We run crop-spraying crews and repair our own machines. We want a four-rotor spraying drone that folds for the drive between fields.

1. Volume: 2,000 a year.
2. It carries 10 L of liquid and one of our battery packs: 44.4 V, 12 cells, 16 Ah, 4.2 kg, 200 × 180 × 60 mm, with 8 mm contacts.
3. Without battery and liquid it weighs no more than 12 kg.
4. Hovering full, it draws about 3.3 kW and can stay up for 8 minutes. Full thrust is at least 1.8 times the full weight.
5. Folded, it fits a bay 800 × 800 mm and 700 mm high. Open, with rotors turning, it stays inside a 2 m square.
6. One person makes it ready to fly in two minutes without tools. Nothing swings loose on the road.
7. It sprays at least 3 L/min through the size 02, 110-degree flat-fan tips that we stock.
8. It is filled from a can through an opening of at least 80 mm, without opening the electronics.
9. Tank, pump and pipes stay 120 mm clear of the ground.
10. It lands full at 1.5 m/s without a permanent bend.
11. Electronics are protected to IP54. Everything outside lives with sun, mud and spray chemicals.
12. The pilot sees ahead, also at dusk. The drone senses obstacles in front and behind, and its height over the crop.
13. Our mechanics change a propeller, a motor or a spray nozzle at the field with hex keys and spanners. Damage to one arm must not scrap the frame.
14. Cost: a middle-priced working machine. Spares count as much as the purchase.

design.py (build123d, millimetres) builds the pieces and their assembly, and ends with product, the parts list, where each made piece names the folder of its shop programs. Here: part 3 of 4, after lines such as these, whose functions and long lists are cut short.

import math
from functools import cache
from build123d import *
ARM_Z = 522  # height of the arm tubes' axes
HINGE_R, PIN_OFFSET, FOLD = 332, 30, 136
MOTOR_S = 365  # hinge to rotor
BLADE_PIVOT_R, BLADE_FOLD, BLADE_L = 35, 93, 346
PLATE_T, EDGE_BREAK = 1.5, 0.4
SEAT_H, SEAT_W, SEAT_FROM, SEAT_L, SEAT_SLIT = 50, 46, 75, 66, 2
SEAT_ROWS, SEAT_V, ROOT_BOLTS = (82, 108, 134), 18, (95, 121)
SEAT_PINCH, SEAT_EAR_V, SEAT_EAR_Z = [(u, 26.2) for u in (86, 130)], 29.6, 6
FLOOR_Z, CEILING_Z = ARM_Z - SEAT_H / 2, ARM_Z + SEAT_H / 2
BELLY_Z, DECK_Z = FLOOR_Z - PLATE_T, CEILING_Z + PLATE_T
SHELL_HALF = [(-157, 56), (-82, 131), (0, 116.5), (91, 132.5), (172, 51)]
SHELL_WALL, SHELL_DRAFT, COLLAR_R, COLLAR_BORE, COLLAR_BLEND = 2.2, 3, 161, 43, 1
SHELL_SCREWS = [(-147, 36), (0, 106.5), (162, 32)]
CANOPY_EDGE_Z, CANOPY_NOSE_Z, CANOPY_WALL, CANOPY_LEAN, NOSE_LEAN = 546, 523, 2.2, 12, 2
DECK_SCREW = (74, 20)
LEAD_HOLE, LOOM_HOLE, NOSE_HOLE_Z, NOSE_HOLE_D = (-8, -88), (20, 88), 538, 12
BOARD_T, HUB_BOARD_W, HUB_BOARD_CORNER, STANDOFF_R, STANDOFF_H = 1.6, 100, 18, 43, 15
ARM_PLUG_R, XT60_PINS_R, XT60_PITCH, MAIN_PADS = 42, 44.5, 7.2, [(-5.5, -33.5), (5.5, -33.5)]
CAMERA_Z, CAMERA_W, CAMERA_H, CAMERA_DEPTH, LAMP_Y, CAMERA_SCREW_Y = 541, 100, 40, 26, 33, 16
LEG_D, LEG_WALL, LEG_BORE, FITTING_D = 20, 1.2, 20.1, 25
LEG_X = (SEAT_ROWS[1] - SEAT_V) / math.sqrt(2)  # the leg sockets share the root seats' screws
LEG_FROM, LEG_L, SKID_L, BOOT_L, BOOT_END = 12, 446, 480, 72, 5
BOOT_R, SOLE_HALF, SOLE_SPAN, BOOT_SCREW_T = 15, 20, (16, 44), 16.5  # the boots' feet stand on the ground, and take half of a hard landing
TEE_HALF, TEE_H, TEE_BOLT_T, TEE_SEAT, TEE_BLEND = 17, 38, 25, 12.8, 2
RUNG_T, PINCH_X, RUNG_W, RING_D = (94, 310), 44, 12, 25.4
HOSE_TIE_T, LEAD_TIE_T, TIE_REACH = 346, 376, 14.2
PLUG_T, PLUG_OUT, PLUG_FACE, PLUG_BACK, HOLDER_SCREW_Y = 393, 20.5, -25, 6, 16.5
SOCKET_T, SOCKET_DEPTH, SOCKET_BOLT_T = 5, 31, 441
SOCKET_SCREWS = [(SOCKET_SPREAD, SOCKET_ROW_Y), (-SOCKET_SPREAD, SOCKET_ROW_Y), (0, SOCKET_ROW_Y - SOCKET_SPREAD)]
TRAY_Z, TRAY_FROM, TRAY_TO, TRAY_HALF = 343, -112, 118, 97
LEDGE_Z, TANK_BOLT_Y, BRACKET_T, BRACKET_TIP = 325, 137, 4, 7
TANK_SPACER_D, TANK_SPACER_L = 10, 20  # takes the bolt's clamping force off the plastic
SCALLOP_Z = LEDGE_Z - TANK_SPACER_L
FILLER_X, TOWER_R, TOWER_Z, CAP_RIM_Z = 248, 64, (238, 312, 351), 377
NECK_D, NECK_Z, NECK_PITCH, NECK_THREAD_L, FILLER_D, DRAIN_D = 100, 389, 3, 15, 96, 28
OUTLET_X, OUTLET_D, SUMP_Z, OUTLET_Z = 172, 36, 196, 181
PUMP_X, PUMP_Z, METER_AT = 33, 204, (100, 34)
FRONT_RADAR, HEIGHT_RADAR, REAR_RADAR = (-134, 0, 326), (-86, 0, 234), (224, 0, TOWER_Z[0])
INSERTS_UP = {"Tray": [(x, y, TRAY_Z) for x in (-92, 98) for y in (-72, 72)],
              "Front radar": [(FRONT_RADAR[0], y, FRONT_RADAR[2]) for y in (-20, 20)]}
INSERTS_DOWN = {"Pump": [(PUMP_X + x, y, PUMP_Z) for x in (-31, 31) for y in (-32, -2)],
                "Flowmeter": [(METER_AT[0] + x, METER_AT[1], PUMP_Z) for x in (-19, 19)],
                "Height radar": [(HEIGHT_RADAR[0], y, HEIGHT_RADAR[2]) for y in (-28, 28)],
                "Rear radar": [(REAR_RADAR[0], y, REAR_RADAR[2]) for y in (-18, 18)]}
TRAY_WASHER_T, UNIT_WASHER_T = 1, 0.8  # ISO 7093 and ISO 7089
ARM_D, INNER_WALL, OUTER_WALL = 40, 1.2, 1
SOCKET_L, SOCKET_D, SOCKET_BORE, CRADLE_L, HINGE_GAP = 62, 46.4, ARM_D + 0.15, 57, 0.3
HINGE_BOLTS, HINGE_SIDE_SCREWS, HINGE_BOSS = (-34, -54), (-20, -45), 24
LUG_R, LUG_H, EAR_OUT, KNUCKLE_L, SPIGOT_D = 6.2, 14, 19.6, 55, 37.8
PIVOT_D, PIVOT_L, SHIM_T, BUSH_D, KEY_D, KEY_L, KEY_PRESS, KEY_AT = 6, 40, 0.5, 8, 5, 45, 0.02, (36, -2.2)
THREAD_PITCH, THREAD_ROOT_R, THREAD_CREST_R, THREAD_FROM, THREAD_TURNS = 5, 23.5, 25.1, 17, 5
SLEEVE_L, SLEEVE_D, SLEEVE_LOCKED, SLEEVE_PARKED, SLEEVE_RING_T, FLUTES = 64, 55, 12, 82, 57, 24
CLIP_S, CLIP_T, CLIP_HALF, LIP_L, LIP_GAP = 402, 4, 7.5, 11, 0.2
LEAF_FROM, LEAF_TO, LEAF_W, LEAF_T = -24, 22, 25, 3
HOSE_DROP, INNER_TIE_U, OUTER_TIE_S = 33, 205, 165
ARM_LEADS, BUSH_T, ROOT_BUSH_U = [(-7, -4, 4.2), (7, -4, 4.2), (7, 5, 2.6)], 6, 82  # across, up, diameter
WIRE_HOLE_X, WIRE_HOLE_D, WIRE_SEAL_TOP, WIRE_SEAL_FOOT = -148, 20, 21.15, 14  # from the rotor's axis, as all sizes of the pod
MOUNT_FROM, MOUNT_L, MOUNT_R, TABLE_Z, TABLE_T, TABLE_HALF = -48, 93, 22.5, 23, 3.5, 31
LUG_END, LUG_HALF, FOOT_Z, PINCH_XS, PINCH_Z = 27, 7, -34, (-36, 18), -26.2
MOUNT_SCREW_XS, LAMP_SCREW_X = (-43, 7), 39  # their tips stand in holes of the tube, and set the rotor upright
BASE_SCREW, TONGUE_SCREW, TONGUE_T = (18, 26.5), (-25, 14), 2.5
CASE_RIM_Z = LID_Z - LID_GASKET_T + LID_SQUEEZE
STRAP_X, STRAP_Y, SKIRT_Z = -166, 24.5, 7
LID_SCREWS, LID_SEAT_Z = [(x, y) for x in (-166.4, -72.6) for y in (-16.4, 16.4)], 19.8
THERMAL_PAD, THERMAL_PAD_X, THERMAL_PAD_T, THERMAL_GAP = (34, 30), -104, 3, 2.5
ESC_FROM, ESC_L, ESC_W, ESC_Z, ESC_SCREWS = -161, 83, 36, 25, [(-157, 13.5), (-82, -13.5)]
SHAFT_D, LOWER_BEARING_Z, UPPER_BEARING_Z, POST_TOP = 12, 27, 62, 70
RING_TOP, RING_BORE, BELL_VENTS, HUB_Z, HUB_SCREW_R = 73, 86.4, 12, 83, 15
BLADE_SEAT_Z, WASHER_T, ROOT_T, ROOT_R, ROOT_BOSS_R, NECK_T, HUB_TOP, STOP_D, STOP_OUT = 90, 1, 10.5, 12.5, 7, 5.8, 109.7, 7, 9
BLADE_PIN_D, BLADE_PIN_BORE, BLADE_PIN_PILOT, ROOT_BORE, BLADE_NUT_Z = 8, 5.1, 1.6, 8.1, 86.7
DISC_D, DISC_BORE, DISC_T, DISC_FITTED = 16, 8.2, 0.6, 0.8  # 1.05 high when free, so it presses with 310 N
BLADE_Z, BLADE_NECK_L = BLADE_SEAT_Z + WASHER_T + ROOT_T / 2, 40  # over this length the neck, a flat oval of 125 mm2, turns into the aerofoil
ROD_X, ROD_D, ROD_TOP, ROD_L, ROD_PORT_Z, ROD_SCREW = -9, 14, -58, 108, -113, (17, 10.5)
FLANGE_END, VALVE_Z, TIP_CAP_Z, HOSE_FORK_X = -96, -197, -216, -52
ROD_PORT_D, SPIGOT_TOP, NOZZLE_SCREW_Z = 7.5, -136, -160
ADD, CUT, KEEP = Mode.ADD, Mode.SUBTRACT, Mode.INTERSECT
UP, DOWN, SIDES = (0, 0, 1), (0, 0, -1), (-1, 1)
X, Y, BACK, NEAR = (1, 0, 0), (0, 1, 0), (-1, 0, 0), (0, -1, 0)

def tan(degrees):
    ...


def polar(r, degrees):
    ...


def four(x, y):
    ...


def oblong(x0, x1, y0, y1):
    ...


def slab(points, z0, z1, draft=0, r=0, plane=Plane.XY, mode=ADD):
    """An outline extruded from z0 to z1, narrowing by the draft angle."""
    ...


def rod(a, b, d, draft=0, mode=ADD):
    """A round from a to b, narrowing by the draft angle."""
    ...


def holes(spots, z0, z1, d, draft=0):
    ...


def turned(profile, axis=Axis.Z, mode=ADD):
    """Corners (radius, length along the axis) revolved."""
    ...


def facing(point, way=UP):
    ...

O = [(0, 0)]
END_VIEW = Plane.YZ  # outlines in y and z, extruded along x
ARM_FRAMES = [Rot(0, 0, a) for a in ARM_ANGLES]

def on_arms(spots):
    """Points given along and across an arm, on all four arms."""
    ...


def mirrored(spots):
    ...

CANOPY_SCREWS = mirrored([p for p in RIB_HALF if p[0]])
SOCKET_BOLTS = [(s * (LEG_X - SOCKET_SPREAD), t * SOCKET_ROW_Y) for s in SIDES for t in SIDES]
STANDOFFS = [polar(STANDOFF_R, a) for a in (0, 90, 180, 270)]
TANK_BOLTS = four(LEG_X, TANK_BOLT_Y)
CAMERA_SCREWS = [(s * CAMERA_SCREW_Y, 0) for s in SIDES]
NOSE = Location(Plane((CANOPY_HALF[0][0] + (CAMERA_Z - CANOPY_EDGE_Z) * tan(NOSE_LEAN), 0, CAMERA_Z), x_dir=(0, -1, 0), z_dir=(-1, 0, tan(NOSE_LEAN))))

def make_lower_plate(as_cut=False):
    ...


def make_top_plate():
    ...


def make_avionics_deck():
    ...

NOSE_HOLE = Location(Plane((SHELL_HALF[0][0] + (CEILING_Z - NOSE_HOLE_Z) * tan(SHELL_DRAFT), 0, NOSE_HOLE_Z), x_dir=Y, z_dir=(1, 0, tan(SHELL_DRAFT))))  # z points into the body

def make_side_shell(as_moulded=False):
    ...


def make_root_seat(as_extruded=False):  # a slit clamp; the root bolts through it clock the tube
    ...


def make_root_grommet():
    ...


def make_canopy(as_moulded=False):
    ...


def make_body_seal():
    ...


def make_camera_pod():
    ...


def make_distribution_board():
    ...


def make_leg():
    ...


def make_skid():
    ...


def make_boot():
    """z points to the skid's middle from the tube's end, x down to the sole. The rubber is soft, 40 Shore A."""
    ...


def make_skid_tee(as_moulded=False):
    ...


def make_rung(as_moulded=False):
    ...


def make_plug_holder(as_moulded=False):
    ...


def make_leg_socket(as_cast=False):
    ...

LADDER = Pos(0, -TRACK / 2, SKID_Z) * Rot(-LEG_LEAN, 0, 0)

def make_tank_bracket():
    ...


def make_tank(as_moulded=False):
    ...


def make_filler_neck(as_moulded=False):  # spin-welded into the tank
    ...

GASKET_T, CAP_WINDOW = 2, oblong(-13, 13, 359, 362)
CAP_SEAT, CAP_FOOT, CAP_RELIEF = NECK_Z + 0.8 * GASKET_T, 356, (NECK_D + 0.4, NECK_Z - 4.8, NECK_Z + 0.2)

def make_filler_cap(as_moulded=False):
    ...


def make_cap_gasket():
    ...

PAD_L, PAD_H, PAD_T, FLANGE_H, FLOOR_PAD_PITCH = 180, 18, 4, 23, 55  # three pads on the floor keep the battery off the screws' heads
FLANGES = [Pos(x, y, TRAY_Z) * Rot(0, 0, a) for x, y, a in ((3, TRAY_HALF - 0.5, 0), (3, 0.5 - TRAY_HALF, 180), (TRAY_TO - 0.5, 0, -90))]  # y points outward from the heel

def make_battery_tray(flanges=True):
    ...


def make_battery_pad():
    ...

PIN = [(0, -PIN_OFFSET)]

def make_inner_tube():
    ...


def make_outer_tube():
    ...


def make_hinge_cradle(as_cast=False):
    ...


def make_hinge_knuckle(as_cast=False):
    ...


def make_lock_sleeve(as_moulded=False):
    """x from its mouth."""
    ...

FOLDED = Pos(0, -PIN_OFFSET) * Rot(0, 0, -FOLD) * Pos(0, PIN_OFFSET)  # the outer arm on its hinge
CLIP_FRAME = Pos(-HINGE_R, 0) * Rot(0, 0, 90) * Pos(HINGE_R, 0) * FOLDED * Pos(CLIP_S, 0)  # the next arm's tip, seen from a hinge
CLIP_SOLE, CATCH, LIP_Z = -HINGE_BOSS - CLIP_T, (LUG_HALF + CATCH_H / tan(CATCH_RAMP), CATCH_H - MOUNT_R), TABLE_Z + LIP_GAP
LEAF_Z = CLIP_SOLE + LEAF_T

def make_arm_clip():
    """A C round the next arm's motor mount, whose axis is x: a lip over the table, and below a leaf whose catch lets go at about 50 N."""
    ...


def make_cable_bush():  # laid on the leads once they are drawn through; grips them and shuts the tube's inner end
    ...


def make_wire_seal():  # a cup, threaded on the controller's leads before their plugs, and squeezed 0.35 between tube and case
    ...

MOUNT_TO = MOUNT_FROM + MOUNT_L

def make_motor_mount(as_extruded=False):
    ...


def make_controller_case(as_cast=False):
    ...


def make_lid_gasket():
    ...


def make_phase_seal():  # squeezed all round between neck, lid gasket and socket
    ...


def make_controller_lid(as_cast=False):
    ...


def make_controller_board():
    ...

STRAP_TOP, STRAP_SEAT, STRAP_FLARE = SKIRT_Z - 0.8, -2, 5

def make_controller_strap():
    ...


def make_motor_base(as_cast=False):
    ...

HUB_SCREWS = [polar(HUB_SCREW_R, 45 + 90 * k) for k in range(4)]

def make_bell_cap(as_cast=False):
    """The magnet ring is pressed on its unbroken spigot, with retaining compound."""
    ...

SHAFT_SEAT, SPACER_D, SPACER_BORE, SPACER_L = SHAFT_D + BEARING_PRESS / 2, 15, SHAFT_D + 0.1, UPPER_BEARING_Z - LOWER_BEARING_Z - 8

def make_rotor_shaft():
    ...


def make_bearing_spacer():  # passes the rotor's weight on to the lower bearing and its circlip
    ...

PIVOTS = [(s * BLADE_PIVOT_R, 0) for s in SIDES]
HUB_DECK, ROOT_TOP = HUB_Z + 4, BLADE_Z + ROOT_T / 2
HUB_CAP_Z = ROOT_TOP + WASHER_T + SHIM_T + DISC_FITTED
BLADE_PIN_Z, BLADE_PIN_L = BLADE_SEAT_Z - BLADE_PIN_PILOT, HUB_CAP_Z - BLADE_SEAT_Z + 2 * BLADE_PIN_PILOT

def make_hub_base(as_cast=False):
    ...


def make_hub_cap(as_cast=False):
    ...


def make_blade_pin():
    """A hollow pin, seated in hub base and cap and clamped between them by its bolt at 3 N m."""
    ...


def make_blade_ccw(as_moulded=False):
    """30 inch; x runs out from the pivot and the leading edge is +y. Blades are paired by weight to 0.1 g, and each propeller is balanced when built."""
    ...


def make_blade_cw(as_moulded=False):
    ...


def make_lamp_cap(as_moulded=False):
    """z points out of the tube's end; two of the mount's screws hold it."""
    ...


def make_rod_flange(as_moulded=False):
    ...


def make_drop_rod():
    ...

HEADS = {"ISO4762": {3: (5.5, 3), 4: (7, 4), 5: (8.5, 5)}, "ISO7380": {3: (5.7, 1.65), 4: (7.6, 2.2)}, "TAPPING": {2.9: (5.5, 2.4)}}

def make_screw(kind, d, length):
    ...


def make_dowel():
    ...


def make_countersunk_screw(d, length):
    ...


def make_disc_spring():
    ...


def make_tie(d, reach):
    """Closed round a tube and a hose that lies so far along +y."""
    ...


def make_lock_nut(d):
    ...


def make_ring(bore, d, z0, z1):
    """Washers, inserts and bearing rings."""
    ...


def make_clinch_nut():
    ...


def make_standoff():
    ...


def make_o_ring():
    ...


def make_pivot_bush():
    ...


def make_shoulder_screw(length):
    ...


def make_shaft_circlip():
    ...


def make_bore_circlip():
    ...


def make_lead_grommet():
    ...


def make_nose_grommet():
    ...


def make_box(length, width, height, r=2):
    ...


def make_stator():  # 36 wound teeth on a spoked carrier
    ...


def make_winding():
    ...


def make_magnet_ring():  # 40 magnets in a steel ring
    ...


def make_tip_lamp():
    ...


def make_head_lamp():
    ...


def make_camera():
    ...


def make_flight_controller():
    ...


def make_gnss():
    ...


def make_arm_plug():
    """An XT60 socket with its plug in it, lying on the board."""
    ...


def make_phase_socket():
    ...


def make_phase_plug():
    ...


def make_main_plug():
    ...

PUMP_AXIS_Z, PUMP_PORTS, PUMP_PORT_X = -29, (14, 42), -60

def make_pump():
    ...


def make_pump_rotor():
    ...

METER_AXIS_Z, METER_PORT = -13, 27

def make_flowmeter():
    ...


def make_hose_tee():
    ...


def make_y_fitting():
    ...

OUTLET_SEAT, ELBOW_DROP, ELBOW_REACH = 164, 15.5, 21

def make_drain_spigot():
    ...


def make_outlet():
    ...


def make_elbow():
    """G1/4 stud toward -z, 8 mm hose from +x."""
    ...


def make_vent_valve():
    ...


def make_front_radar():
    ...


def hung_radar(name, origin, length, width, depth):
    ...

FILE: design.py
@cache
def make_height_radar():
    with BuildPart() as radar:
        hung_radar("Height radar", HEIGHT_RADAR, 64, 88, 18)
    return radar.part


@cache
def make_rear_radar():
    with BuildPart() as radar:
        hung_radar("Rear radar", REAR_RADAR, 22, 62, 30)
    return radar.part


SPIGOT_THREADS = [[(*polar(r, a), NOZZLE_SCREW_Z) for r in (5.9, 2.4)] for a in (-45, -135)]  # one for each way that the fan may lie


@cache
def make_nozzle_body():
    """The spigot stands in the drop rod; the anti-drip valve faces +x."""
    foot = ROD_TOP - ROD_L
    with BuildPart() as nozzle:
        turned([(0, SPIGOT_TOP), (5.4, SPIGOT_TOP), (5.9, SPIGOT_TOP - 1), (5.9, foot), (8, foot), (8, foot - 7), (10, foot - 7), (10, foot - 10), (7.5, foot - 11), (7.5, TIP_CAP_Z - 10), (0, TIP_CAP_Z - 10)])
        turned([(0, -10), (6, -10), (9, 3), (14.5, 5), (16.3, 5), (16.3, 17, 1.5), (6.5, 17), (6, 24, 1), (1.2, 24), (1.2, 22), (0, 22)], Axis((0, 0, VALVE_Z), (1, 0, 0)))
        with Locations(*[Pos(0, 0, VALVE_Z) * Rot(90 * k + 10, 0, 0) for k in range(4)]):
            slab(oblong(-1, 1, 15, 17.8), 6, 15, plane=END_VIEW)
        holes(O, TIP_CAP_Z - 10, SPIGOT_TOP, 3.5)
        holes(O, SPIGOT_TOP - 14, SPIGOT_TOP, 6.1)  # push-in inlet
        for a, b in SPIGOT_THREADS:
            rod(a, b, 3, mode=CUT)
    return nozzle.part


@cache
def make_tip_cap():
    z = TIP_CAP_Z
    with BuildPart() as cap:
        turned([(7.5, z), (13, z, 1.5), (13, z - 13), (11, z - 14), (11, z - 20), (3, z - 20), (2.6, z - 24, 1), (0.5, z - 24), (0.5, z - 21), (3.5, z - 10), (7.5, z - 10)])
        for s in SIDES:
            slab([(s * 10, z - 1), (s * 14, z - 1), (s * 18.5, z - 7), (s * 18.5, z - 21), (s * 10, z - 21)], -1.8, 1.8, plane=END_VIEW)
        slab(oblong(-4, 4, z - 25, z - 22.8), -0.3, 0.3, plane=END_VIEW, mode=CUT)  # slot of the flat fan
    return cap.part


# ---- Places
ROOTS = [Pos(0, 0, ARM_Z) * f for f in ARM_FRAMES]
HINGES = [f * Pos(HINGE_R, 0) for f in ROOTS]
ARMS = [f * FOLDED for f in HINGES]
PODS = [f * Pos(MOTOR_S, 0) for f in ARMS]
HUBS = [f * Rot(0, 0, 90) for f in PODS]
BLADES = [[f * Pos(*p, BLADE_Z) * Rot(0, 0, a) for p, a in zip(PIVOTS, (180 - BLADE_FOLD, BLADE_FOLD))] for f in HUBS]
RODS = [f * Pos(ROD_X, 0) for f in PODS]
NOZZLES = [f * Rot(0, 0, 45 * (-1) ** k) for k, f in enumerate(RODS)]  # the fans lie across the flight path
TIPS = [f * Location(Plane((MOUNT_TO, 0, 0), x_dir=DOWN, z_dir=X)) for f in PODS]
SLEEVE_TRAVEL = SLEEVE_PARKED - SLEEVE_LOCKED
PIVOT_END = EAR_OUT + SHIM_T - PIVOT_L  # the shoulder stands 0.3 out of the lower ear, so that the nut never squeezes the fork
LADDERS = [LADDER, Rot(0, 0, 180) * LADDER]
LEGS = [f * Pos(s * LEG_X, 0) for f in LADDERS for s in SIDES]
SKID_ENDS = [(f * Pos(s * SKID_L / 2, 0)).position for f in LADDERS for s in SIDES]
BOOTS = [Location(Plane(p, x_dir=DOWN, z_dir=(-p.X, 0, 0))) for p in SKID_ENDS]
HOLDER = LEGS[0] * Pos(0, 0, PLUG_T)
HUB_BOARD_Z, AVIONICS_Z, DAMPER_T = FLOOR_Z + STANDOFF_H, DECK_Z + PLATE_T, 3
GNSS_AT, RECEIVER_AT, POWER_MODULE_AT = (136, 0), (0, -50), (68, 0)  # the compass lies in the tail, where the hover current makes only 3 uT sideways
METER = Pos(*METER_AT, PUMP_Z)
HOSE_TEE = METER * Pos(0, -METER_PORT - 7, METER_AXIS_Z)
Y_FITTINGS = [Pos(24, s * 106, 230) * Rot(-s * 38, 0, 0) for s in SIDES]
ELBOW = Pos(OUTLET_X, 0, OUTLET_SEAT) * Rot(0, 180, 0)
PADS = [f * Pos(0, -PLATE_T, FLANGE_H - PAD_H) * Rot(90, 0, 0) for f in FLANGES] + [Pos(3, k * FLOOR_PAD_PITCH - PAD_H / 2, TRAY_Z + PLATE_T) for k in (-1, 0, 1)]
TANK_INSERTS = [facing(p, way) for way, inserts in ((UP, INSERTS_UP), (DOWN, INSERTS_DOWN)) for spots in inserts.values() for p in spots]


def at(frames, spots=O, z=0.0, way=UP):
    """Each spot on each frame, with its z axis along way."""
    return [f * facing((*p[:2], p[2] if len(p) > 2 else z), way) for f in frames for p in spots]


HERE = [Location()]
VENT_FILTER = Location(Plane((SHELL_HALF[0][0] + SHELL_WALL + (SEAT_H - 11.2) * tan(SHELL_DRAFT), 0, FLOOR_Z + 11.2), x_dir=Y, z_dir=(1, 0, tan(SHELL_DRAFT))))
LEG_TIES = [f * Pos(0, 0, HOSE_TIE_T) for f in LEGS] + [f * Pos(0, 0, LEAD_TIE_T) * Rot(0, 0, 90 * s) for f, s in zip(LEGS[2:], SIDES)]
ARM_TIES = [f * Location(Plane((x, 0, 0), x_dir=NEAR, z_dir=X)) for frames, x in ((ROOTS, INNER_TIE_U), (ARMS, OUTER_TIE_S)) for f in frames]

if __name__ == "__main__":
    cap, button, tapping = (lambda d, length, kind=kind: make_screw(kind, d, length) for kind in HEADS)
    seat_screws = [(u, s * SEAT_V) for u in SEAT_ROWS for s in SIDES]
    socket_screws = [(x + s * LEG_X, t * y) for t in SIDES for s in SIDES for x, y in SOCKET_SCREWS]
    in_socket = lambda p: any(math.dist(p, q) < 1 for q in socket_screws)
    assembly = Compound(children=[
        Location() * make_lower_plate(),  # Lower plate-1
        Location() * make_side_shell(),  # Side shell-1
        *[p * tapping(2.9, 9.5) for p in at(HERE, mirrored(SHELL_SCREWS), BELLY_Z, DOWN)],  # Shell screw
        VENT_FILTER * make_box(50, 22, 3),  # Vent filter-1
        NOSE_HOLE * make_nose_grommet(),  # Nose grommet-1
        *[p * make_lead_grommet() for p in at(HERE, [LEAD_HOLE, LOOM_HOLE], BELLY_Z)],  # Lead grommet
        *[f * make_root_seat() for f in ROOTS],  # Root seat
        *[p * button(4, 8) for p in at(HERE, [p for p in on_arms(seat_screws) if not in_socket(p)], BELLY_Z, DOWN)],  # Seat screw
        *[p * cap(3, 12) for p in at(ROOTS, SEAT_PINCH, SEAT_EAR_Z)],  # Clamp screw
        *[p * make_root_grommet() for p in at(ROOTS, [(COLLAR_R, 0)], 0, X)],  # Root grommet
        *[p * make_standoff() for p in at(HERE, STANDOFFS, FLOOR_Z)],  # Standoff
        *[p * button(3, 8) for p in at(HERE, STANDOFFS, BELLY_Z, DOWN)],  # Standoff screw
        Pos(0, 0, HUB_BOARD_Z) * make_distribution_board(),  # Distribution board-1
        *[p * button(3, 8) for p in at(HERE, STANDOFFS, HUB_BOARD_Z + BOARD_T)],  # Board screw
        *[f * Pos(ARM_PLUG_R, 0, HUB_BOARD_Z + BOARD_T) * make_arm_plug() for f in ARM_FRAMES],  # Arm plug
        Location() * make_top_plate(),  # Top plate-1
        *[p * make_clinch_nut() for p in at(HERE, CANOPY_SCREWS + four(*DECK_SCREW), CEILING_Z, DOWN)],  # Clinch nut
        *[p * button(4, 8) for p in at(HERE, on_arms(seat_screws[:4]), DECK_Z)],  # Top screw
        *[p * cap(4, 60) for p in at(ARM_FRAMES, [(u, 0) for u in ROOT_BOLTS], DECK_Z)],  # Root bolt
        *[p * make_lock_nut(4) for p in at(ARM_FRAMES, [(u, 0) for u in ROOT_BOLTS], BELLY_Z, DOWN)],  # Root nut

        Location() * make_avionics_deck(),  # Avionics deck-1
        *[p * button(3, 6) for p in at(HERE, four(*DECK_SCREW), AVIONICS_Z)],  # Deck screw
        Pos(0, 0, AVIONICS_Z) * make_box(66, 36, DAMPER_T),  # Damping pad-1
        Pos(0, 0, AVIONICS_Z + DAMPER_T) * make_flight_controller(),  # Flight controller-1
        Pos(*GNSS_AT, DECK_Z) * make_gnss(),  # Satellite receiver-1
        Pos(*RECEIVER_AT, AVIONICS_Z) * make_box(48, 28, 12),  # Radio receiver-1
        Pos(*POWER_MODULE_AT, AVIONICS_Z) * make_box(20, 30, 12),  # Power module-1
        Location() * make_body_seal(),  # Body seal-1
        Location() * make_canopy(),  # Canopy-1
        *[p * button(3, 8) for p in at(HERE, CANOPY_SCREWS, DECK_Z + 2)],  # Canopy screw
        NOSE * make_camera_pod(),  # Camera pod-1
        NOSE * make_camera(),  # Camera-1
        *[NOSE * Pos(s * LAMP_Y, 0) * make_head_lamp() for s in SIDES],  # Head lamp
        *[p * tapping(2.9, 9.5) for p in at([NOSE], CAMERA_SCREWS, -CANOPY_WALL, DOWN)],  # Camera screw

        *[f * make_leg_socket() for f in LEGS],  # Leg socket
        *[p * cap(4, 12) for p in at(HERE, socket_screws, BELLY_Z - SOCKET_T, DOWN)],  # Socket screw
        *[p * make_lock_nut(4) for p in at(HERE, SOCKET_BOLTS, FLOOR_Z)],  # Socket nut
        *[f * make_leg() for f in LEGS],  # Leg
        *[p * button(4, 35) for p in at(LEGS, [(-13.1, 0)], SOCKET_BOLT_T, BACK)],  # Leg bolt
        *[p * make_lock_nut(4) for p in at(LEGS, [(13.1, 0)], SOCKET_BOLT_T, X)],  # Leg nut
        *[f * make_skid() for f in LADDERS],  # Skid
        *[f * make_boot() for f in BOOTS],  # Boot
        *[p * tapping(2.9, 9.5) for p in at(BOOTS, [(-BOOT_R, 0, BOOT_SCREW_T)], way=BACK)],  # Boot screw
        *[f * make_skid_tee() for f in LEGS],  # Skid tee
        *[p * button(3, 30) for p in at(LEGS, [(0, -TEE_SEAT, z) for z in (0, TEE_BOLT_T)], way=NEAR)],  # Tee bolt
        *[p * make_lock_nut(3) for p in at(LEGS, [(0, TEE_SEAT, z) for z in (0, TEE_BOLT_T)], way=Y)],  # Tee nut
        *[f * Pos(0, 0, t) * make_rung() for f in LADDERS for t in RUNG_T],  # Rung
        *[p * button(4, 20) for p in at(LADDERS, [(s * PINCH_X, -RUNG_W / 2) for s in SIDES], RUNG_T[0], NEAR)],  # Rung screw
        *[p * button(4, 25) for p in at(LADDERS, [(s * PINCH_X, -RUNG_W / 2) for s in SIDES], RUNG_T[1], NEAR)],  # Bracket screw
        *[p * make_lock_nut(4) for p in at(LADDERS, [(s * PINCH_X, RUNG_W / 2 + BRACKET_T * k, t) for k, t in enumerate(RUNG_T) for s in SIDES], way=Y)],  # Rung nut
        *[p * tapping(2.9, 6.5) for f in LADDERS for s in SIDES for t in RUNG_T for p in at([f], [(s * (LEG_X + RING_D / 2), 0)], t, (s, 0, 0))],  # Ring screw
        *[f * make_tie(LEG_D, TIE_REACH) for f in LEG_TIES],  # Leg tie
        *[Rot(0, 0, a) * make_tank_bracket() for a in (0, 180)],  # Tank bracket
        HOLDER * make_plug_holder(),  # Plug holder-1
        HOLDER * make_main_plug(),  # Main plug-1
        HOLDER * facing((-4.5, HOLDER_SCREW_Y, 0), BACK) * button(3, 14),  # Holder screw-1
        HOLDER * facing((4.5, HOLDER_SCREW_Y, 0), X) * make_lock_nut(3),  # Holder nut-1

        Location() * make_tank(),  # Tank-1
        *[p * make_ring(4, 5, -6, 0) for p in TANK_INSERTS],  # Tank insert
        *[p * make_ring(5.3, TANK_SPACER_D, 0, TANK_SPACER_L) for p in at(HERE, TANK_BOLTS, SCALLOP_Z)],  # Tank spacer
        *[p * make_ring(5.3, 15, 0, 1) for p in at(HERE, TANK_BOLTS, SCALLOP_Z, DOWN)],  # Tank washer
        *[p * cap(5, 35) for p in at(HERE, TANK_BOLTS, SCALLOP_Z - 1, DOWN)],  # Tank bolt
        *[p * make_lock_nut(5) for p in at(HERE, TANK_BOLTS, LEDGE_Z + BRACKET_T)],  # Tank nut
        Location() * make_battery_tray(),  # Battery tray-1
        *[p * Pos(0, 0, PLATE_T) * make_ring(4.3, 12, 0, TRAY_WASHER_T) for p in TANK_INSERTS[:4]],  # Tray washer
        *[p * Pos(0, 0, PLATE_T + TRAY_WASHER_T) * button(4, 10) for p in TANK_INSERTS[:4]],  # Tray screw
        *[p * make_battery_pad() for p in PADS],  # Battery pad
        Pos(*FRONT_RADAR) * make_front_radar(),  # Front radar-1
        Pos(*HEIGHT_RADAR) * make_height_radar(),  # Height radar-1
        Pos(*REAR_RADAR) * make_rear_radar(),  # Rear radar-1
        Pos(PUMP_X, 0, PUMP_Z) * make_pump(),  # Pump-1
        Pos(PUMP_X, 0, PUMP_Z) * make_pump_rotor(),  # Pump rotor-1
        METER * make_flowmeter(),  # Flowmeter-1
        *[p * Pos(0, 0, 3) * make_ring(4.3, 9, 0, UNIT_WASHER_T) for p in TANK_INSERTS[4:]],  # Unit washer
        *[p * Pos(0, 0, 3 + UNIT_WASHER_T) * button(4, 10) for p in TANK_INSERTS[4:]],  # Unit screw
        HOSE_TEE * make_hose_tee(),  # Hose tee-1
        *[f * make_y_fitting() for f in Y_FITTINGS],  # Y fitting
        Pos(OUTLET_X, 0) * make_drain_spigot(),  # Drain spigot-1
        Pos(OUTLET_X, 0) * make_outlet(),  # Outlet-1
        ELBOW * make_elbow(),  # Elbow-1
        ELBOW * facing((ELBOW_REACH, 0, ELBOW_DROP), X) * make_ring(8.2, 13.5, 0, 3),  # Elbow collar-1
        Pos(FILLER_X, 0) * make_filler_neck(),  # Filler neck-1
        Pos(FILLER_X, 0) * make_filler_cap(),  # Filler cap-1
        Pos(FILLER_X, 0, CAP_SEAT - GASKET_T) * make_cap_gasket(),  # Cap gasket-1
        Pos(FILLER_X, 0, CAP_SEAT + 9) * make_vent_valve(),  # Vent valve-1

        *[f * make_inner_tube() for f in HINGES],  # Inner tube
        *[f * make_hinge_cradle() for f in HINGES],  # Hinge cradle
        *[p * button(3, 4) for f in HINGES for s in SIDES for p in at([f], [(x, s * SOCKET_D / 2) for x in HINGE_SIDE_SCREWS], 0, (0, s, 0))],  # Cradle screw
        *[p * cap(4, 60) for p in at(HINGES, [(x, 0) for x in HINGE_BOLTS], HINGE_BOSS)],  # Cradle bolt
        *[p * make_lock_nut(4) for p in at(HINGES, [(x, 0) for x in HINGE_BOLTS], -HINGE_BOSS - CLIP_T, DOWN)],  # Cradle nut
        *[f * CLIP_FRAME * make_arm_clip() for f in HINGES],  # Arm clip
        *[p * make_ring(PIVOT_D, 12, 0, SHIM_T) for p in at(HINGES, PIN, EAR_OUT)],  # Pivot washer
        *[p * make_shoulder_screw(PIVOT_L) for p in at(HINGES, PIN, PIVOT_END)],  # Pivot bolt
        *[p * make_ring(5.3, 10, 0, 1) for p in at(HINGES, PIN, PIVOT_END, DOWN)],  # Nut washer
        *[p * make_lock_nut(5) for p in at(HINGES, PIN, PIVOT_END - 1, DOWN)],  # Pivot nut
        *[f * make_hinge_knuckle() for f in ARMS],  # Hinge knuckle
        *[p * make_pivot_bush() for f in ARMS for s in SIDES for p in at([f], PIN, s * LUG_H, (0, 0, s))],  # Pivot bush
        *[f * make_outer_tube() for f in ARMS],  # Outer tube
        *[f * Pos(*KEY_AT, -KEY_L / 2) * make_dowel() for f in ARMS],  # Key pin
        *[f * Pos(ROOT_BUSH_U, 0) * make_cable_bush() for f in ROOTS],  # Cable bush
        *[f * make_tie(ARM_D, HOSE_DROP) for f in ARM_TIES],  # Arm tie
        *[f * Pos(SLEEVE_PARKED, 0) * make_lock_sleeve() for f in ARMS],  # Lock sleeve
        *[p * make_o_ring() for p in at(ARMS, [(SLEEVE_PARKED + SLEEVE_RING_T, 0)], 0, X)],  # Sleeve ring

        *[f * make_motor_mount() for f in PODS],  # Motor mount
        *[p * cap(4, 14) for p in at(PODS, [(x, LUG_HALF) for x in PINCH_XS], PINCH_Z, Y)],  # Pinch screw
        *[p * button(3, 4) for f in PODS for s in SIDES for p in at([f], [(x, s * MOUNT_R) for x in MOUNT_SCREW_XS], 0, (0, s, 0))],  # Mount screw
        *[p * button(3, 5) for f in PODS for s in SIDES for p in at([f], [(LAMP_SCREW_X, s * MOUNT_R)], 0, (0, s, 0))],  # Lamp screw
        *[f * Pos(WIRE_HOLE_X, 0) * make_wire_seal() for f in PODS],  # Wire seal
        *[f * make_controller_case() for f in PODS],  # Controller case
        *[f * Pos(THERMAL_PAD_X, 0, ESC_Z - THERMAL_GAP) * make_box(*THERMAL_PAD, THERMAL_PAD_T) for f in PODS],  # Thermal pad
        *[f * Pos(0, 0, ESC_Z) * make_controller_board() for f in PODS],  # Controller board
        *[p * button(3, 6) for p in at(PODS, ESC_SCREWS, ESC_Z + BOARD_T)],  # Controller screw
        *[f * make_phase_socket() for f in PODS],  # Phase socket
        *[f * make_phase_seal() for f in PODS],  # Phase seal
        *[f * make_phase_plug() for f in PODS],  # Phase plug
        *[f * Pos(0, 0, CASE_RIM_Z) * make_lid_gasket() for f in PODS],  # Lid gasket
        *[f * make_controller_lid() for f in PODS],  # Controller lid
        *[p * button(3, 25) for p in at(PODS, LID_SCREWS, LID_SEAT_Z, DOWN)],  # Lid screw
        *[p * button(3, 8) for p in at(PODS, mirrored([TONGUE_SCREW]), TABLE_Z + TONGUE_T)],  # Tongue screw
        *[f * Pos(STRAP_X, 0) * make_controller_strap() for f in PODS],  # Controller strap
        *[p * cap(3, 16) for p in at(PODS, mirrored([(STRAP_X, STRAP_Y)]), STRAP_SEAT, DOWN)],  # Strap screw
        *[f * make_motor_base() for f in PODS],  # Motor base
        *[p * cap(4, 12) for p in at(PODS, four(*BASE_SCREW), TABLE_Z - TABLE_T, DOWN)],  # Motor screw
        *[f * make_stator() for f in PODS],  # Stator
        *[f * make_winding() for f in PODS],  # Winding
        *[f * Pos(0, 0, UPPER_BEARING_Z) * make_ring(15.9, 24, 0, 6) for f in PODS],  # Upper bearing outer
        *[f * Pos(0, 0, UPPER_BEARING_Z) * make_ring(12, 15.8, 0, 6) for f in PODS],  # Upper bearing inner
        *[f * Pos(0, 0, LOWER_BEARING_Z) * make_ring(17.2, 28, 0, 8) for f in PODS],  # Lower bearing outer
        *[f * Pos(0, 0, LOWER_BEARING_Z) * make_ring(12, 17.1, 0, 8) for f in PODS],  # Lower bearing inner
        *[f * Pos(0, 0, LOWER_BEARING_Z - 1.2) * make_bore_circlip() for f in PODS],  # Bore circlip
        *[f * Pos(0, 0, LOWER_BEARING_Z - 1) * make_shaft_circlip() for f in PODS],  # Shaft circlip
        *[f * make_rotor_shaft() for f in HUBS],  # Rotor shaft
        *[f * Pos(0, 0, UPPER_BEARING_Z - SPACER_L) * make_bearing_spacer() for f in HUBS],  # Bearing spacer
        *[f * make_bell_cap() for f in HUBS],  # Bell cap
        *[f * make_magnet_ring() for f in HUBS],  # Magnet ring
        *[f * make_hub_base() for f in HUBS],  # Hub base
        *[p * cap(3, 10) for p in at(HUBS, HUB_SCREWS, HUB_DECK)],  # Hub screw
        *[f * make_hub_cap() for f in HUBS],  # Hub cap
        *[p * make_blade_pin() for p in at(HUBS, PIVOTS, BLADE_PIN_Z)],  # Blade pin
        *[p * make_ring(DISC_BORE, DISC_D, 0, WASHER_T) for z in (BLADE_SEAT_Z, ROOT_TOP) for p in at(HUBS, PIVOTS, z)],  # Blade washer
        *[p * make_ring(BLADE_PIN_D, 14, 0, SHIM_T) for p in at(HUBS, PIVOTS, ROOT_TOP + WASHER_T)],  # Blade shim
        *[p * make_disc_spring() for p in at(HUBS, PIVOTS, HUB_CAP_Z - DISC_FITTED)],  # Blade spring
        *[p * make_countersunk_screw(5, 30) for p in at(HUBS, PIVOTS, HUB_TOP)],  # Blade bolt
        *[f * Pos(*p, BLADE_NUT_Z) * Rot(180, 0, 0) * make_lock_nut(5) for f in HUBS for p in PIVOTS],  # Blade nut
        *[f * make_blade_ccw() for pair in BLADES[1::2] for f in pair],  # Blade CCW
        *[f * make_blade_cw() for pair in BLADES[0::2] for f in pair],  # Blade CW
        *[f * make_lamp_cap() for f in TIPS],  # Lamp cap
        *[f * make_tip_lamp() for f in TIPS],  # Tip lamp
        *[f * make_rod_flange() for f in RODS],  # Rod flange
        *[p * button(3, 8) for p in at(RODS, four(*ROD_SCREW), FOOT_Z - 3.5, DOWN)],  # Flange screw
        *[f * make_drop_rod() for f in RODS],  # Drop rod
        *[f * make_nozzle_body() for f in NOZZLES],  # Nozzle body
        *[p * button(3, 4) for p in at(RODS, [(0, -ROD_D / 2)], NOZZLE_SCREW_Z, NEAR)],  # Nozzle screw
        *[f * make_tip_cap() for f in NOZZLES],  # Nozzle cap
    ])

    # ---- The product
    def n(name, first=1, last=None):
        return [f"{name}-{k}" for k in range(first, (last or first) + 1)]

    def of(arm, *names):
        """The copies on one arm, leg or ladder; a name may come with its count there."""
        return [c for name in names for name, each in [name if isinstance(name, tuple) else (name, 1)] for c in n(name, arm * each + 1, arm * each + each)]

    def xyz(frame, *p):
        return [round(v, 3) for v in (frame * Pos(*p)).position]

    def way(frame, *d):
        return [round(b - a, 5) for a, b in zip((frame * Pos(0, 0, 0)).position, (frame * Pos(*d)).position)]

    def put(copies, towards=UP, travel=40, **more):
        return {"put": [copies] if isinstance(copies, str) else copies, "from": list(towards), "travel": travel, **more}

    def made(name, material, finish, **more):
        return {name: {"folder": name.lower().replace(" ", "_"), "material": material, "finish": finish, **more}}

    def unit(bought, finish, material, grams, **more):
        return {"bought": bought, "finish": finish, "material": material, "grams": grams, **more}

    def thread(male, d, pitch, a, b):
        return {"male": male, "d": d, "pitch": pitch, "from": list(a), "to": list(b)}

    ANODISED, COATED, NYLON, RUBBER, NATURAL = "black anodised", "black paint", "#1c1c1e plastic", "black rubber", "#d2d2d2 plastic"
    pieces = {}
    for name in ("Lower plate", "Top plate", "Avionics deck", "Inner tube", "Outer tube", "Drop rod", "Root seat", "Motor mount"):
        pieces |= made(name, "aluminium 6061-T6", ANODISED)
    for name in ("Leg", "Skid"):
        pieces |= made(name, "aluminium 7075-T6", ANODISED)
    pieces |= made("Bearing spacer", "aluminium 6061-T6", "aluminium")
    for name in ("Battery tray", "Tank bracket"):
        pieces |= made(name, "aluminium 5052-H32", ANODISED)
    for name in ("Leg socket", "Hinge cradle", "Hinge knuckle", "Controller case", "Controller lid", "Motor base", "Bell cap", "Hub base", "Hub cap"):
        pieces |= made(name, "aluminium A380", COATED)
    for name in ("Side shell", "Skid tee", "Rung", "Plug holder", "Arm clip", "Lock sleeve", "Controller strap", "Rod flange", "Blade CCW", "Blade CW"):
        pieces |= made(name, "PA6-GF30", NYLON)
    for name in ("Boot", "Root grommet", "Cap gasket", "Cable bush", "Wire seal", "Phase seal", "Lid gasket"):
        pieces |= made(name, "rubber EPDM", RUBBER)
    for name in ("Body seal", "Battery pad"):
        pieces |= made(name, "foam", "black foam")
    for name in ("Distribution board", "Controller board"):
        pieces |= made(name, "FR4", "green")
    pieces |= made("Canopy", "ASA", "white plastic") | made("Camera pod", "ASA", NYLON) | made("Lamp cap", "PC", "clear")
    pieces |= made("Rotor shaft", "stainless steel 420", "stainless steel") | made("Blade pin", "stainless steel 303", "stainless steel")
    pieces |= made("Tank", "HDPE", NATURAL) | made("Filler neck", "HDPE", NATURAL, threads=[thread(True, NECK_D, NECK_PITCH, (0, 0, NECK_Z), (0, 0, NECK_Z - NECK_THREAD_L - 2))])
    pieces |= made("Filler cap", "PP", NYLON, threads=[thread(False, NECK_D, NECK_PITCH, (0, 0, NECK_Z - NECK_THREAD_L), (0, 0, CAP_RELIEF[1]))])
    for bought, names in {  # screws that have no lock nut are set in threadlocker where they run in metal
            "TAPPING 2.9x9.5": ["Shell screw", "Camera screw", "Boot screw"], "TAPPING 2.9x6.5": ["Ring screw"], "ISO2338 5x45": ["Key pin"],
            "ISO7380 M3x4": ["Nozzle screw", "Cradle screw", "Mount screw"], "ISO7380 M3x5": ["Lamp screw"],
            "ISO7380 M3x6": ["Deck screw", "Controller screw"], "ISO7380 M3x8": ["Standoff screw", "Board screw", "Canopy screw", "Tongue screw", "Flange screw"],
            "ISO7380 M3x14": ["Holder screw"], "ISO7380 M3x25": ["Lid screw"], "ISO7380 M3x30": ["Tee bolt"], "ISO7380 M4x8": ["Seat screw", "Top screw"], "ISO7380 M4x10": ["Tray screw", "Unit screw"],
            "ISO7380 M4x20": ["Rung screw"], "ISO7380 M4x25": ["Bracket screw"], "ISO7380 M4x35": ["Leg bolt"], "ISO4762 M3x10": ["Hub screw"], "ISO4762 M3x12": ["Clamp screw"], "ISO4762 M3x16": ["Strap screw"],
            "ISO4762 M4x12": ["Socket screw", "Motor screw"], "ISO4762 M4x14": ["Pinch screw"], "ISO4762 M4x60": ["Root bolt", "Cradle bolt"], "ISO4762 M5x35": ["Tank bolt"], "ISO10642 M5x30": ["Blade bolt"],
            "ISO10511 M3": ["Tee nut", "Holder nut"], "ISO10511 M4": ["Root nut", "Socket nut", "Leg nut", "Rung nut", "Cradle nut"], "ISO7040 M5": ["Tank nut", "Pivot nut", "Blade nut"],
            "ISO7089 M4": ["Unit washer"], "ISO7089 M5": ["Nut washer"], "CLINCH M3": ["Clinch nut"], "INSERT M4x6": ["Tank insert"], "ORING 39.5x2": ["Sleeve ring"],
            "BEARING 6901": ["Upper bearing outer", "Upper bearing inner"], "BEARING 6001": ["Lower bearing outer", "Lower bearing inner"]}.items():
        for name in names:
            pieces[name] = {"bought": bought, **({"finish": "stainless steel", "material": "stainless steel 304"} if bought[:3] in ("ISO", "TAP") else {})}
    MOTOR = "frameless brushless outrunner motor 8120, 100 KV, 36 slots, 40 magnets, 48 V, 3000 W peak"
    PUMP = "brushless pump motor 48 V 60 W with its driver and diaphragm head, 5 L/min, 5 bar"
    NOZZLE = "spray nozzle with 12 mm spigot, 6 mm push-in inlet, strainer, anti-drip valve and 110-02 flat-fan tip"
    ELBOW_UNIT = "push-in elbow G1/4, 8 mm tube, 10 bar"
    pieces |= {
        "Stator": unit(MOTOR, "steel", "electrical steel", 200), "Winding": unit(MOTOR, "copper", "copper", 115), "Magnet ring": unit(MOTOR, "black paint", "steel and neodymium magnets", 165),
        "Bore circlip": unit("bore circlip DIN 472 28 x 1.2, groove 29.4 x 1.3", "blackened spring steel", "spring steel", 1.8),
        "Shaft circlip": unit("shaft circlip DIN 471 12 x 1, groove 11.5 x 1.1", "blackened spring steel", "spring steel", 0.5),
        "Pivot bush": unit("flanged polymer plain bush 6 x 8 x 8, flange 12, self-lubricating, 80 MPa", "dark grey plastic", "PA6-GF30", 0.35),
        "Pivot washer": unit("shim ring 6 x 12 x 0.5, steel, DIN 988", "zinc steel", "steel", 0.33),
        "Pivot bolt": unit("shoulder screw 6 x 40, M5, ISO 7379, 12.9, zinc flake coated", "zinc flake steel", "alloy steel 12.9", 12.6, threads=[thread(True, 5, 0.8, (0, 0, -2.4), (0, 0, -9.5))]),
        "Leg tie": unit("UV-stabilised black nylon tie, 3.6 wide, 140 long, 180 N, closed round leg and hose", "black plastic", "PA6", 0.5, flexible=True),
        "Arm tie": unit("UV-stabilised black nylon tie, 3.6 wide, 200 long, 180 N, closed round arm and hose", "black plastic", "PA6", 0.9, flexible=True),
        "Vent filter": unit("self-adhesive water-repellent filter pad 50 x 22 x 3", "black foam", "foam", 0.3),
        "Blade washer": unit("ptfe thrust washer 8.2 x 16 x 1", "black plastic", "PTFE", 0.3),
        "Blade shim": unit("shim ring 8 x 14 x 0.5, steel, DIN 988", "zinc steel", "steel", 0.4),
        "Blade spring": unit("disc spring DIN 2093 B, 16 x 8.2 x 0.6, 410 N", "blackened spring steel", "spring steel 51CrV4", 0.7, flexible=True),
        "Tank spacer": unit("aluminium round spacer M5 x 20, plain, outside 10", "aluminium", "aluminium", 3),
        "Tank washer": unit("large or penny washer ISO7093 M5, 15 x 1", "stainless steel", "stainless steel 304", 1.2),
        "Tray washer": unit("large or penny washer ISO7093 M4, 12 x 1", "blackened steel", "stainless steel 304", 0.8),
        "Standoff": unit("hexagon standoff M3 x 15, female-female, 5.5 across flats, nylon", "black plastic", "PA6", 0.35,
                         threads=[thread(False, 3, 0.5, (0, 0, z), (0, 0, STANDOFF_H / 2)) for z in (0, STANDOFF_H)]),
        "Lead grommet": unit("membrane cable grommet for 1.5 mm sheet, groove 20, bore 15", RUBBER, "rubber", 1.6),
        "Nose grommet": unit("membrane cable grommet for a 2 mm wall, groove 12, bore 9", RUBBER, "rubber", 0.8),
        "Thermal pad": unit("thermal gap pad 34 x 30 x 3, 3 W/m K", "grey rubber", "silicone", 6),
        "Damping pad": unit("self-adhesive damping foam pad 66 x 36 x 3", "black foam", "foam", 2),
        "Flight controller": unit("agricultural flight controller with gyros, accelerometers and barometer, 5 V 3 W", "grey paint", "aluminium", 85),
        "Satellite receiver": unit("GNSS receiver with compass, 5 V 0.5 W", "black plastic", "ABS", 30),
        "Radio receiver": unit("2.4 GHz control and video link with camera input and built-in aerials, 12 V 2 W", "black plastic", "ABS", 20),
        "Power module": unit("power module, 12 to 60 V in, 5 V 3 A and 12 V 3 A out", "grey paint", "aluminium", 25),
        "Arm plug": unit("XT60 board socket with its cable plug, 60 A", "yellow plastic", "PA6", 9),
        "Main plug": unit("anti-spark battery connector with 8 mm contacts, 110 A steady, 250 A peak", "#d8a818 plastic", "PA6", 28),
        "Phase socket": unit("keyed three-pole motor socket with sealed contacts, 20 x 8, 60 A", "black plastic", "PA6", 4),
        "Phase plug": unit("keyed three-pole motor plug with sealed contacts, 20 x 8, 60 A", "black plastic", "PA6", 4),
        "Camera": unit("FPV camera module 19 mm with coaxial video output, 12 V 1 W", "black plastic", "ABS", 12),
        "Head lamp": unit("LED spot lamp with reflector and driver, 12 V 1.5 W", "#d6cf5a plastic", "aluminium", 9),
        "Tip lamp": unit("sealed LED navigation lamp module with socket, 12 V 0.3 W", "white plastic", "FR4", 4),
        "Front radar": unit("24 GHz front obstacle radar, CAN, 12 V 2 W", "black plastic", "PC", 90),
        "Rear radar": unit("24 GHz rear obstacle radar, CAN, 12 V 2 W", "black plastic", "PC", 50),
        "Height radar": unit("24 GHz terrain radar, CAN, 12 V 2 W", "black plastic", "PC", 95),
        "Pump": unit(PUMP, "black plastic", "PA6-GF30 and aluminium", 300), "Pump rotor": unit(PUMP, "steel", "steel", 88),
        "Flowmeter": unit("pulse flowmeter 0.2 to 6 L/min, 8 mm push-in inlet and stem outlet, 5 V", "black plastic", "acetal (POM)", 25),
        "Hose tee": unit("push-in tee, 8 mm tube, 10 bar", "black plastic", "PBT", 10),
        "Y fitting": unit("push-in Y fitting 8 to 2 x 6 mm tube, 10 bar", "#1a2260 plastic", "PBT", 10),
        "Elbow": unit(ELBOW_UNIT, "black plastic", "PBT", 14, threads=[thread(True, 13.16, 1.337, (0, 0, 0), (0, 0, -7))]), "Elbow collar": unit(ELBOW_UNIT, "blue plastic", "acetal (POM)", 0.4),
        "Drain spigot": unit("spin-weld tank spigot M36x2, 28 mm pilot", NATURAL, "HDPE", 10, threads=[thread(True, OUTLET_D, 2, (0, 0, OUTLET_Z), (0, 0, SUMP_Z - 3.5))]),
        "Outlet": unit("tank outlet nut M36x2 with strainer and FKM seal, G1/4 port", "black plastic", "acetal (POM)", 20,
                       threads=[thread(False, OUTLET_D, 2, (0, 0, OUTLET_Z + 10), (0, 0, OUTLET_Z)), thread(False, 13.16, 1.337, (0, 0, OUTLET_SEAT), (0, 0, OUTLET_SEAT + 8))]),
        "Vent valve": unit("snap-in tank vent valve, 6 mm stem", "black plastic", "PP", 1),
        "Nozzle body": unit(NOZZLE, "black plastic", "PA6-GF30", 28, threads=[thread(False, 3, 0.5, a, b) for a, b in SPIGOT_THREADS]),
        "Nozzle cap": unit(NOZZLE, "#c9ac1e plastic", "acetal (POM)", 9)}

    bodies = {"frame": ["Lower plate-1"], "pump rotor": ["Pump rotor-1"], "filler cap": ["Filler cap-1", "Cap gasket-1", "Vent valve-1"]}
    joins = [[c, "Top plate-1", "press"] for c in n("Clinch nut", 1, 12)]
    joins += [[c, "Tank-1", "press"] for c in n("Tank insert", 1, len(TANK_INSERTS))]  # knurled, and melted in hot
    joins += [[c, f"Leg-{leg}", "tie"] for c, leg in zip(n("Leg tie", 1, 6), (1, 2, 3, 4, 3, 4))] + [["Vent filter-1", "Side shell-1", "glue"]]
    joins += [["Nose grommet-1", "Side shell-1", "snap"]] + [[c, "Lower plate-1", "snap"] for c in n("Lead grommet", 1, 2)] + [[c, "Distribution board-1", "solder"] for c in n("Arm plug", 1, 4)]
    joins += [[c, "Avionics deck-1", "glue"] for c in ("Damping pad-1", "Radio receiver-1", "Power module-1")] + [["Satellite receiver-1", "Top plate-1", "glue"]]
    joins += [[c, "Camera pod-1", "glue"] for c in ("Camera-1", "Head lamp-1", "Head lamp-2")] + [[c, "Battery tray-1", "glue"] for c in n("Battery pad", 1, len(PADS))]
    joins += [["Flight controller-1", "Damping pad-1", "glue"], ["Body seal-1", "Top plate-1", "glue"], ["Main plug-1", "Plug holder-1", "glue"], ["Plug holder-1", "Leg-1", "clamp"],
              ["Filler neck-1", "Tank-1", "weld"], ["Drain spigot-1", "Tank-1", "weld"], ["Cap gasket-1", "Filler cap-1", "press"], ["Vent valve-1", "Filler cap-1", "snap"],
              ["Hose tee-1", "Flowmeter-1", "press"]]  # the tee's collet grips the stem, and lets go when its collar is pushed
    joints = [{"name": "pump", "type": "hinge", "on": "frame", "moves": "pump rotor", "at": [PUMP_X, 0, PUMP_Z + PUMP_AXIS_Z], "axis": list(Y)},
              {"name": "filler", "type": "screw", "on": "frame", "moves": "filler cap", "at": [FILLER_X, 0, NECK_Z], "axis": list(UP), "pitch": NECK_PITCH, "range": [0, 360 * NECK_THREAD_L / NECK_PITCH], "comes_out": True}]
    drives = [{"joint": "pump", "by": ["Pump-1", "Pump rotor-1"], "rated": 0.15, "peak": 0.3, "speed": 18000}]
    stops, limbs, followers, opened, locked, spread, spun = [], [], [], {}, {}, {}, {"pump": 2160}
    BLADE_COPIES = [of(k // 2, ("Blade CCW" if k % 2 else "Blade CW", 2)) for k in range(4)]

    for k in range(4):
        i, following = k + 1, (k + 3) % 4 + 1
        arm, sleeve, rotor, fold = f"arm {i}", f"sleeve {i}", f"rotor {i}", f"fold {i}"
        bodies[arm] = of(k, "Outer tube", "Hinge knuckle", ("Pivot bush", 2), "Key pin", "Wire seal", "Motor mount", ("Pinch screw", 2), ("Mount screw", 4), ("Lamp screw", 2),
                         "Controller case", "Thermal pad", "Controller board", ("Controller screw", 2), "Phase socket", "Phase seal", "Phase plug", "Lid gasket",
                         "Controller lid", ("Lid screw", 4), ("Tongue screw", 2), "Controller strap", ("Strap screw", 2), "Motor base", ("Motor screw", 4), "Stator", "Winding", "Upper bearing outer",
                         "Lower bearing outer", "Bore circlip", "Lamp cap", "Tip lamp", "Rod flange", ("Flange screw", 4), "Drop rod", "Nozzle body", "Nozzle screw", "Nozzle cap") + of(k + 4, "Arm tie")
        bodies[sleeve] = of(k, "Lock sleeve", "Sleeve ring")
        bodies[rotor] = of(k, "Bell cap", "Magnet ring", "Rotor shaft", "Bearing spacer", "Upper bearing inner", "Lower bearing inner", "Shaft circlip", "Hub base", ("Hub screw", 4), "Hub cap",
                           *((name, 2) for name in ("Blade pin", "Blade bolt", "Blade nut", "Blade spring", "Blade shim", "Blade washer"))) + of(k + 4, ("Blade washer", 2))
        joins += [[f"{a}-{i}", f"{b}-{i}", how] for a, b, how in [
            ("Root seat", "Inner tube", "clamp"), ("Hinge cradle", "Inner tube", "glue"), ("Root grommet", "Inner tube", "press"), ("Hinge knuckle", "Outer tube", "glue"), ("Motor mount", "Outer tube", "clamp"), ("Controller strap", "Outer tube", "clamp"), ("Stator", "Motor base", "glue"),
            ("Upper bearing outer", "Motor base", "press"), ("Lower bearing outer", "Motor base", "press"), ("Upper bearing inner", "Rotor shaft", "press"), ("Lower bearing inner", "Rotor shaft", "press"),
            ("Rotor shaft", "Bell cap", "press"), ("Magnet ring", "Bell cap", "press"), ("Tip lamp", "Lamp cap", "glue"), ("Drop rod", "Rod flange", "glue"),
            ("Key pin", "Hinge knuckle", "press"), ("Phase seal", "Phase socket", "press"), ("Phase plug", "Phase socket", "press"), ("Cable bush", "Inner tube", "press"), ("Arm tie", "Inner tube", "tie"),
            ("Bore circlip", "Motor base", "snap"), ("Shaft circlip", "Rotor shaft", "snap")]]
        joins += [[c, f"Hinge knuckle-{i}", "press"] for c in of(k, ("Pivot bush", 2))] + [[f"Boot-{i}", f"Skid-{k // 2 + 1}", "press"]]
        joins += [[c, f"Leg-{i}", "clamp"] for c in of(k // 2, ("Rung", 2))] + [[f"Arm tie-{i + 4}", f"Outer tube-{i}", "tie"]]
        flying = {**{f"fold {j}": FOLD for j in range(1, 5)}, f"blade {i}a": BLADE_FOLD, f"blade {i}b": BLADE_FOLD}
        joints += [{"name": fold, "type": "hinge", "on": "frame", "moves": arm, "at": xyz(HINGES[k], *PIN[0], 0), "axis": list(UP), "range": [0, FOLD], "holds_by": [f"Arm clip-{following}", f"Motor mount-{i}"]},
                   # The sleeve slides freely until it meets the cradle, and screws only over its last five turns
                   {"name": f"lock {i}", "type": "screw", "on": arm, "moves": sleeve, "at": xyz(ARMS[k], SLEEVE_PARKED, 0, 0), "axis": way(ARMS[k], -1, 0, 0), "pitch": THREAD_PITCH,
                    "range": [0, 360 * SLEEVE_TRAVEL / THREAD_PITCH], "after": {fold: FOLD}, "holds_by": [f"Sleeve ring-{i}", f"Outer tube-{i}"]},
                   {"name": rotor, "type": "hinge", "on": arm, "moves": rotor, "at": xyz(PODS[k], 0, 0, HUB_Z), "axis": list(UP), "after": flying}]
        for letter, copy, washer, place, axis in zip("ab", BLADE_COPIES[k], of(k + 4, ("Blade washer", 2)), BLADES[k], (UP, DOWN)):
            blade = f"blade {i}{letter}"  # the disc spring nips its root between the washers, which drag with 0.3 N m
            bodies[blade], spread[blade] = [copy], BLADE_FOLD
            joints.append({"name": blade, "type": "hinge", "on": rotor, "moves": blade, "at": xyz(place, 0, 0, 0), "axis": list(axis), "range": [0, 2 * BLADE_FOLD], "after": {fold: FOLD}, "holds_by": [washer, copy]})
            stops += [{"joint": blade, "at": end, "between": [copy, f"Hub base-{i}"]} for end in (0, 2 * BLADE_FOLD)]
        stops += [{"joint": fold, "at": FOLD, "between": [f"Outer tube-{i}", f"Hinge cradle-{i}"]}, {"joint": fold, "at": 0, "between": [f"Motor mount-{i}", f"Arm clip-{following}"]}]
        stops.append({"joint": f"lock {i}", "at": 360 * SLEEVE_TRAVEL / THREAD_PITCH, "between": [f"Lock sleeve-{i}", f"Hinge cradle-{i}"]})
        clip = HINGES[following - 1] * CLIP_FRAME  # its leaf ducks as the motor mount passes over the catch
        limbs.append({"name": f"clip {following}", "of": f"Arm clip-{following}", "box": [[-12, LEAF_FROM, CLIP_SOLE - 2], [LEAF_W, LEAF_TO + 4, -15]], "at": xyz(clip, 0, LEAF_FROM, LEAF_Z - LEAF_T / 2),
                      "axis": way(clip, -1, 0, 0), "range": [0, 3.7]})
        followers.append({"joint": f"clip {following}", "between": [f"clip {following}", f"Motor mount-{i}"], "toward": -1})
        drives.append({"joint": rotor, "by": [f"Stator-{i}", f"Magnet ring-{i}"], "rated": 3, "peak": 5.7, "speed": 26400})
        opened[fold], locked[f"lock {i}"], spun[rotor] = FOLD, 360 * SLEEVE_TRAVEL / THREAD_PITCH, -1800 * (-1) ** k

    # Supply: 44.4 V (50.4 V full) from the 12-cell battery, which is sold apart with its straps and its own cell protection; 75 A in hover with a full tank,
    #   37 A empty, 106 A with all rotors at their rated torque, and 242 A for seconds with all at their peak.
    #   Main plug (110 A steady, 250 A peak; the only isolator; the pilot disarms by radio) > 8 AWG pair > distribution board. The rotors' feed has no fuse, which would drop the craft.
    #   Rotor motors 1 to 4: distribution board > arm plug > 12 AWG pair through the arm > controller board (18 A in hover, 26 A rated, 60 A peak) > phase socket and plug > winding.
    #     Each controller takes its pulses from the flight controller by a signal lead through the arm, and reports the current in its shunts by it. No brakes, no encoders.
    #     It feeds its tip lamp with 12 V through a resistor and a resettable fuse, so that a short there cannot pull down the gate drivers' rail.
    #   Pump (1.3 A): fused outlet of the distribution board > pump lead, which also carries its speed signal from the flight controller.
    # 12 V, 1 A from the distribution board's fused converter: camera and head lamps. The camera's video goes by a coaxial lead to the radio receiver.
    # 5 V and 12 V, 3 A each, from the fused power module: flight controller, and through it satellite and radio receiver, flowmeter and the three radars on one CAN bus.
    def by(frame, p, d, body="frame"):
        return [body, xyz(frame, *p), way(frame, *Vector(d).normalized())]

    def lead(d, finish, *points):
        return {"d": d, "finish": finish, "through": [p if isinstance(p[0], str) else by(Location(), *p) for p in points]}

    def spare_turn(frame, r, rise, body="frame"):
        """Once round the frame's z axis, from its +x side and back to it; it ends level with the origin."""
        return [by(frame, (*polar(r, a), rise * (a / 360 - 1)), (*polar(1, a + 90), 0), body) for a in range(0, 361, 90)]

    RED, HOSE = "red rubber", "clear"
    board_top, sockets_z = HUB_BOARD_Z + BOARD_T, AVIONICS_Z + DAMPER_T + 10
    cables = [lead(6.4, finish, by(HOLDER, (PLUG_BACK, -PLUG_OUT, 9 * s), X), ((-22 - 5 * s, -143 + 5 * s, 438 + 9 * s), (0.6, 0.75, 0.3)), ((LEAD_HOLE[0] - 3.6 * s, LEAD_HOLE[1], 486), UP),
                   ((LEAD_HOLE[0] - 3.6 * s, LEAD_HOLE[1], 503), UP), ((LEAD_HOLE[0] / 2 - 3.6 * s, -61, 537), Y), ((*pad, board_top), DOWN))
              for s, finish, pad in zip((1, -1), (RED, RUBBER), MAIN_PADS)]
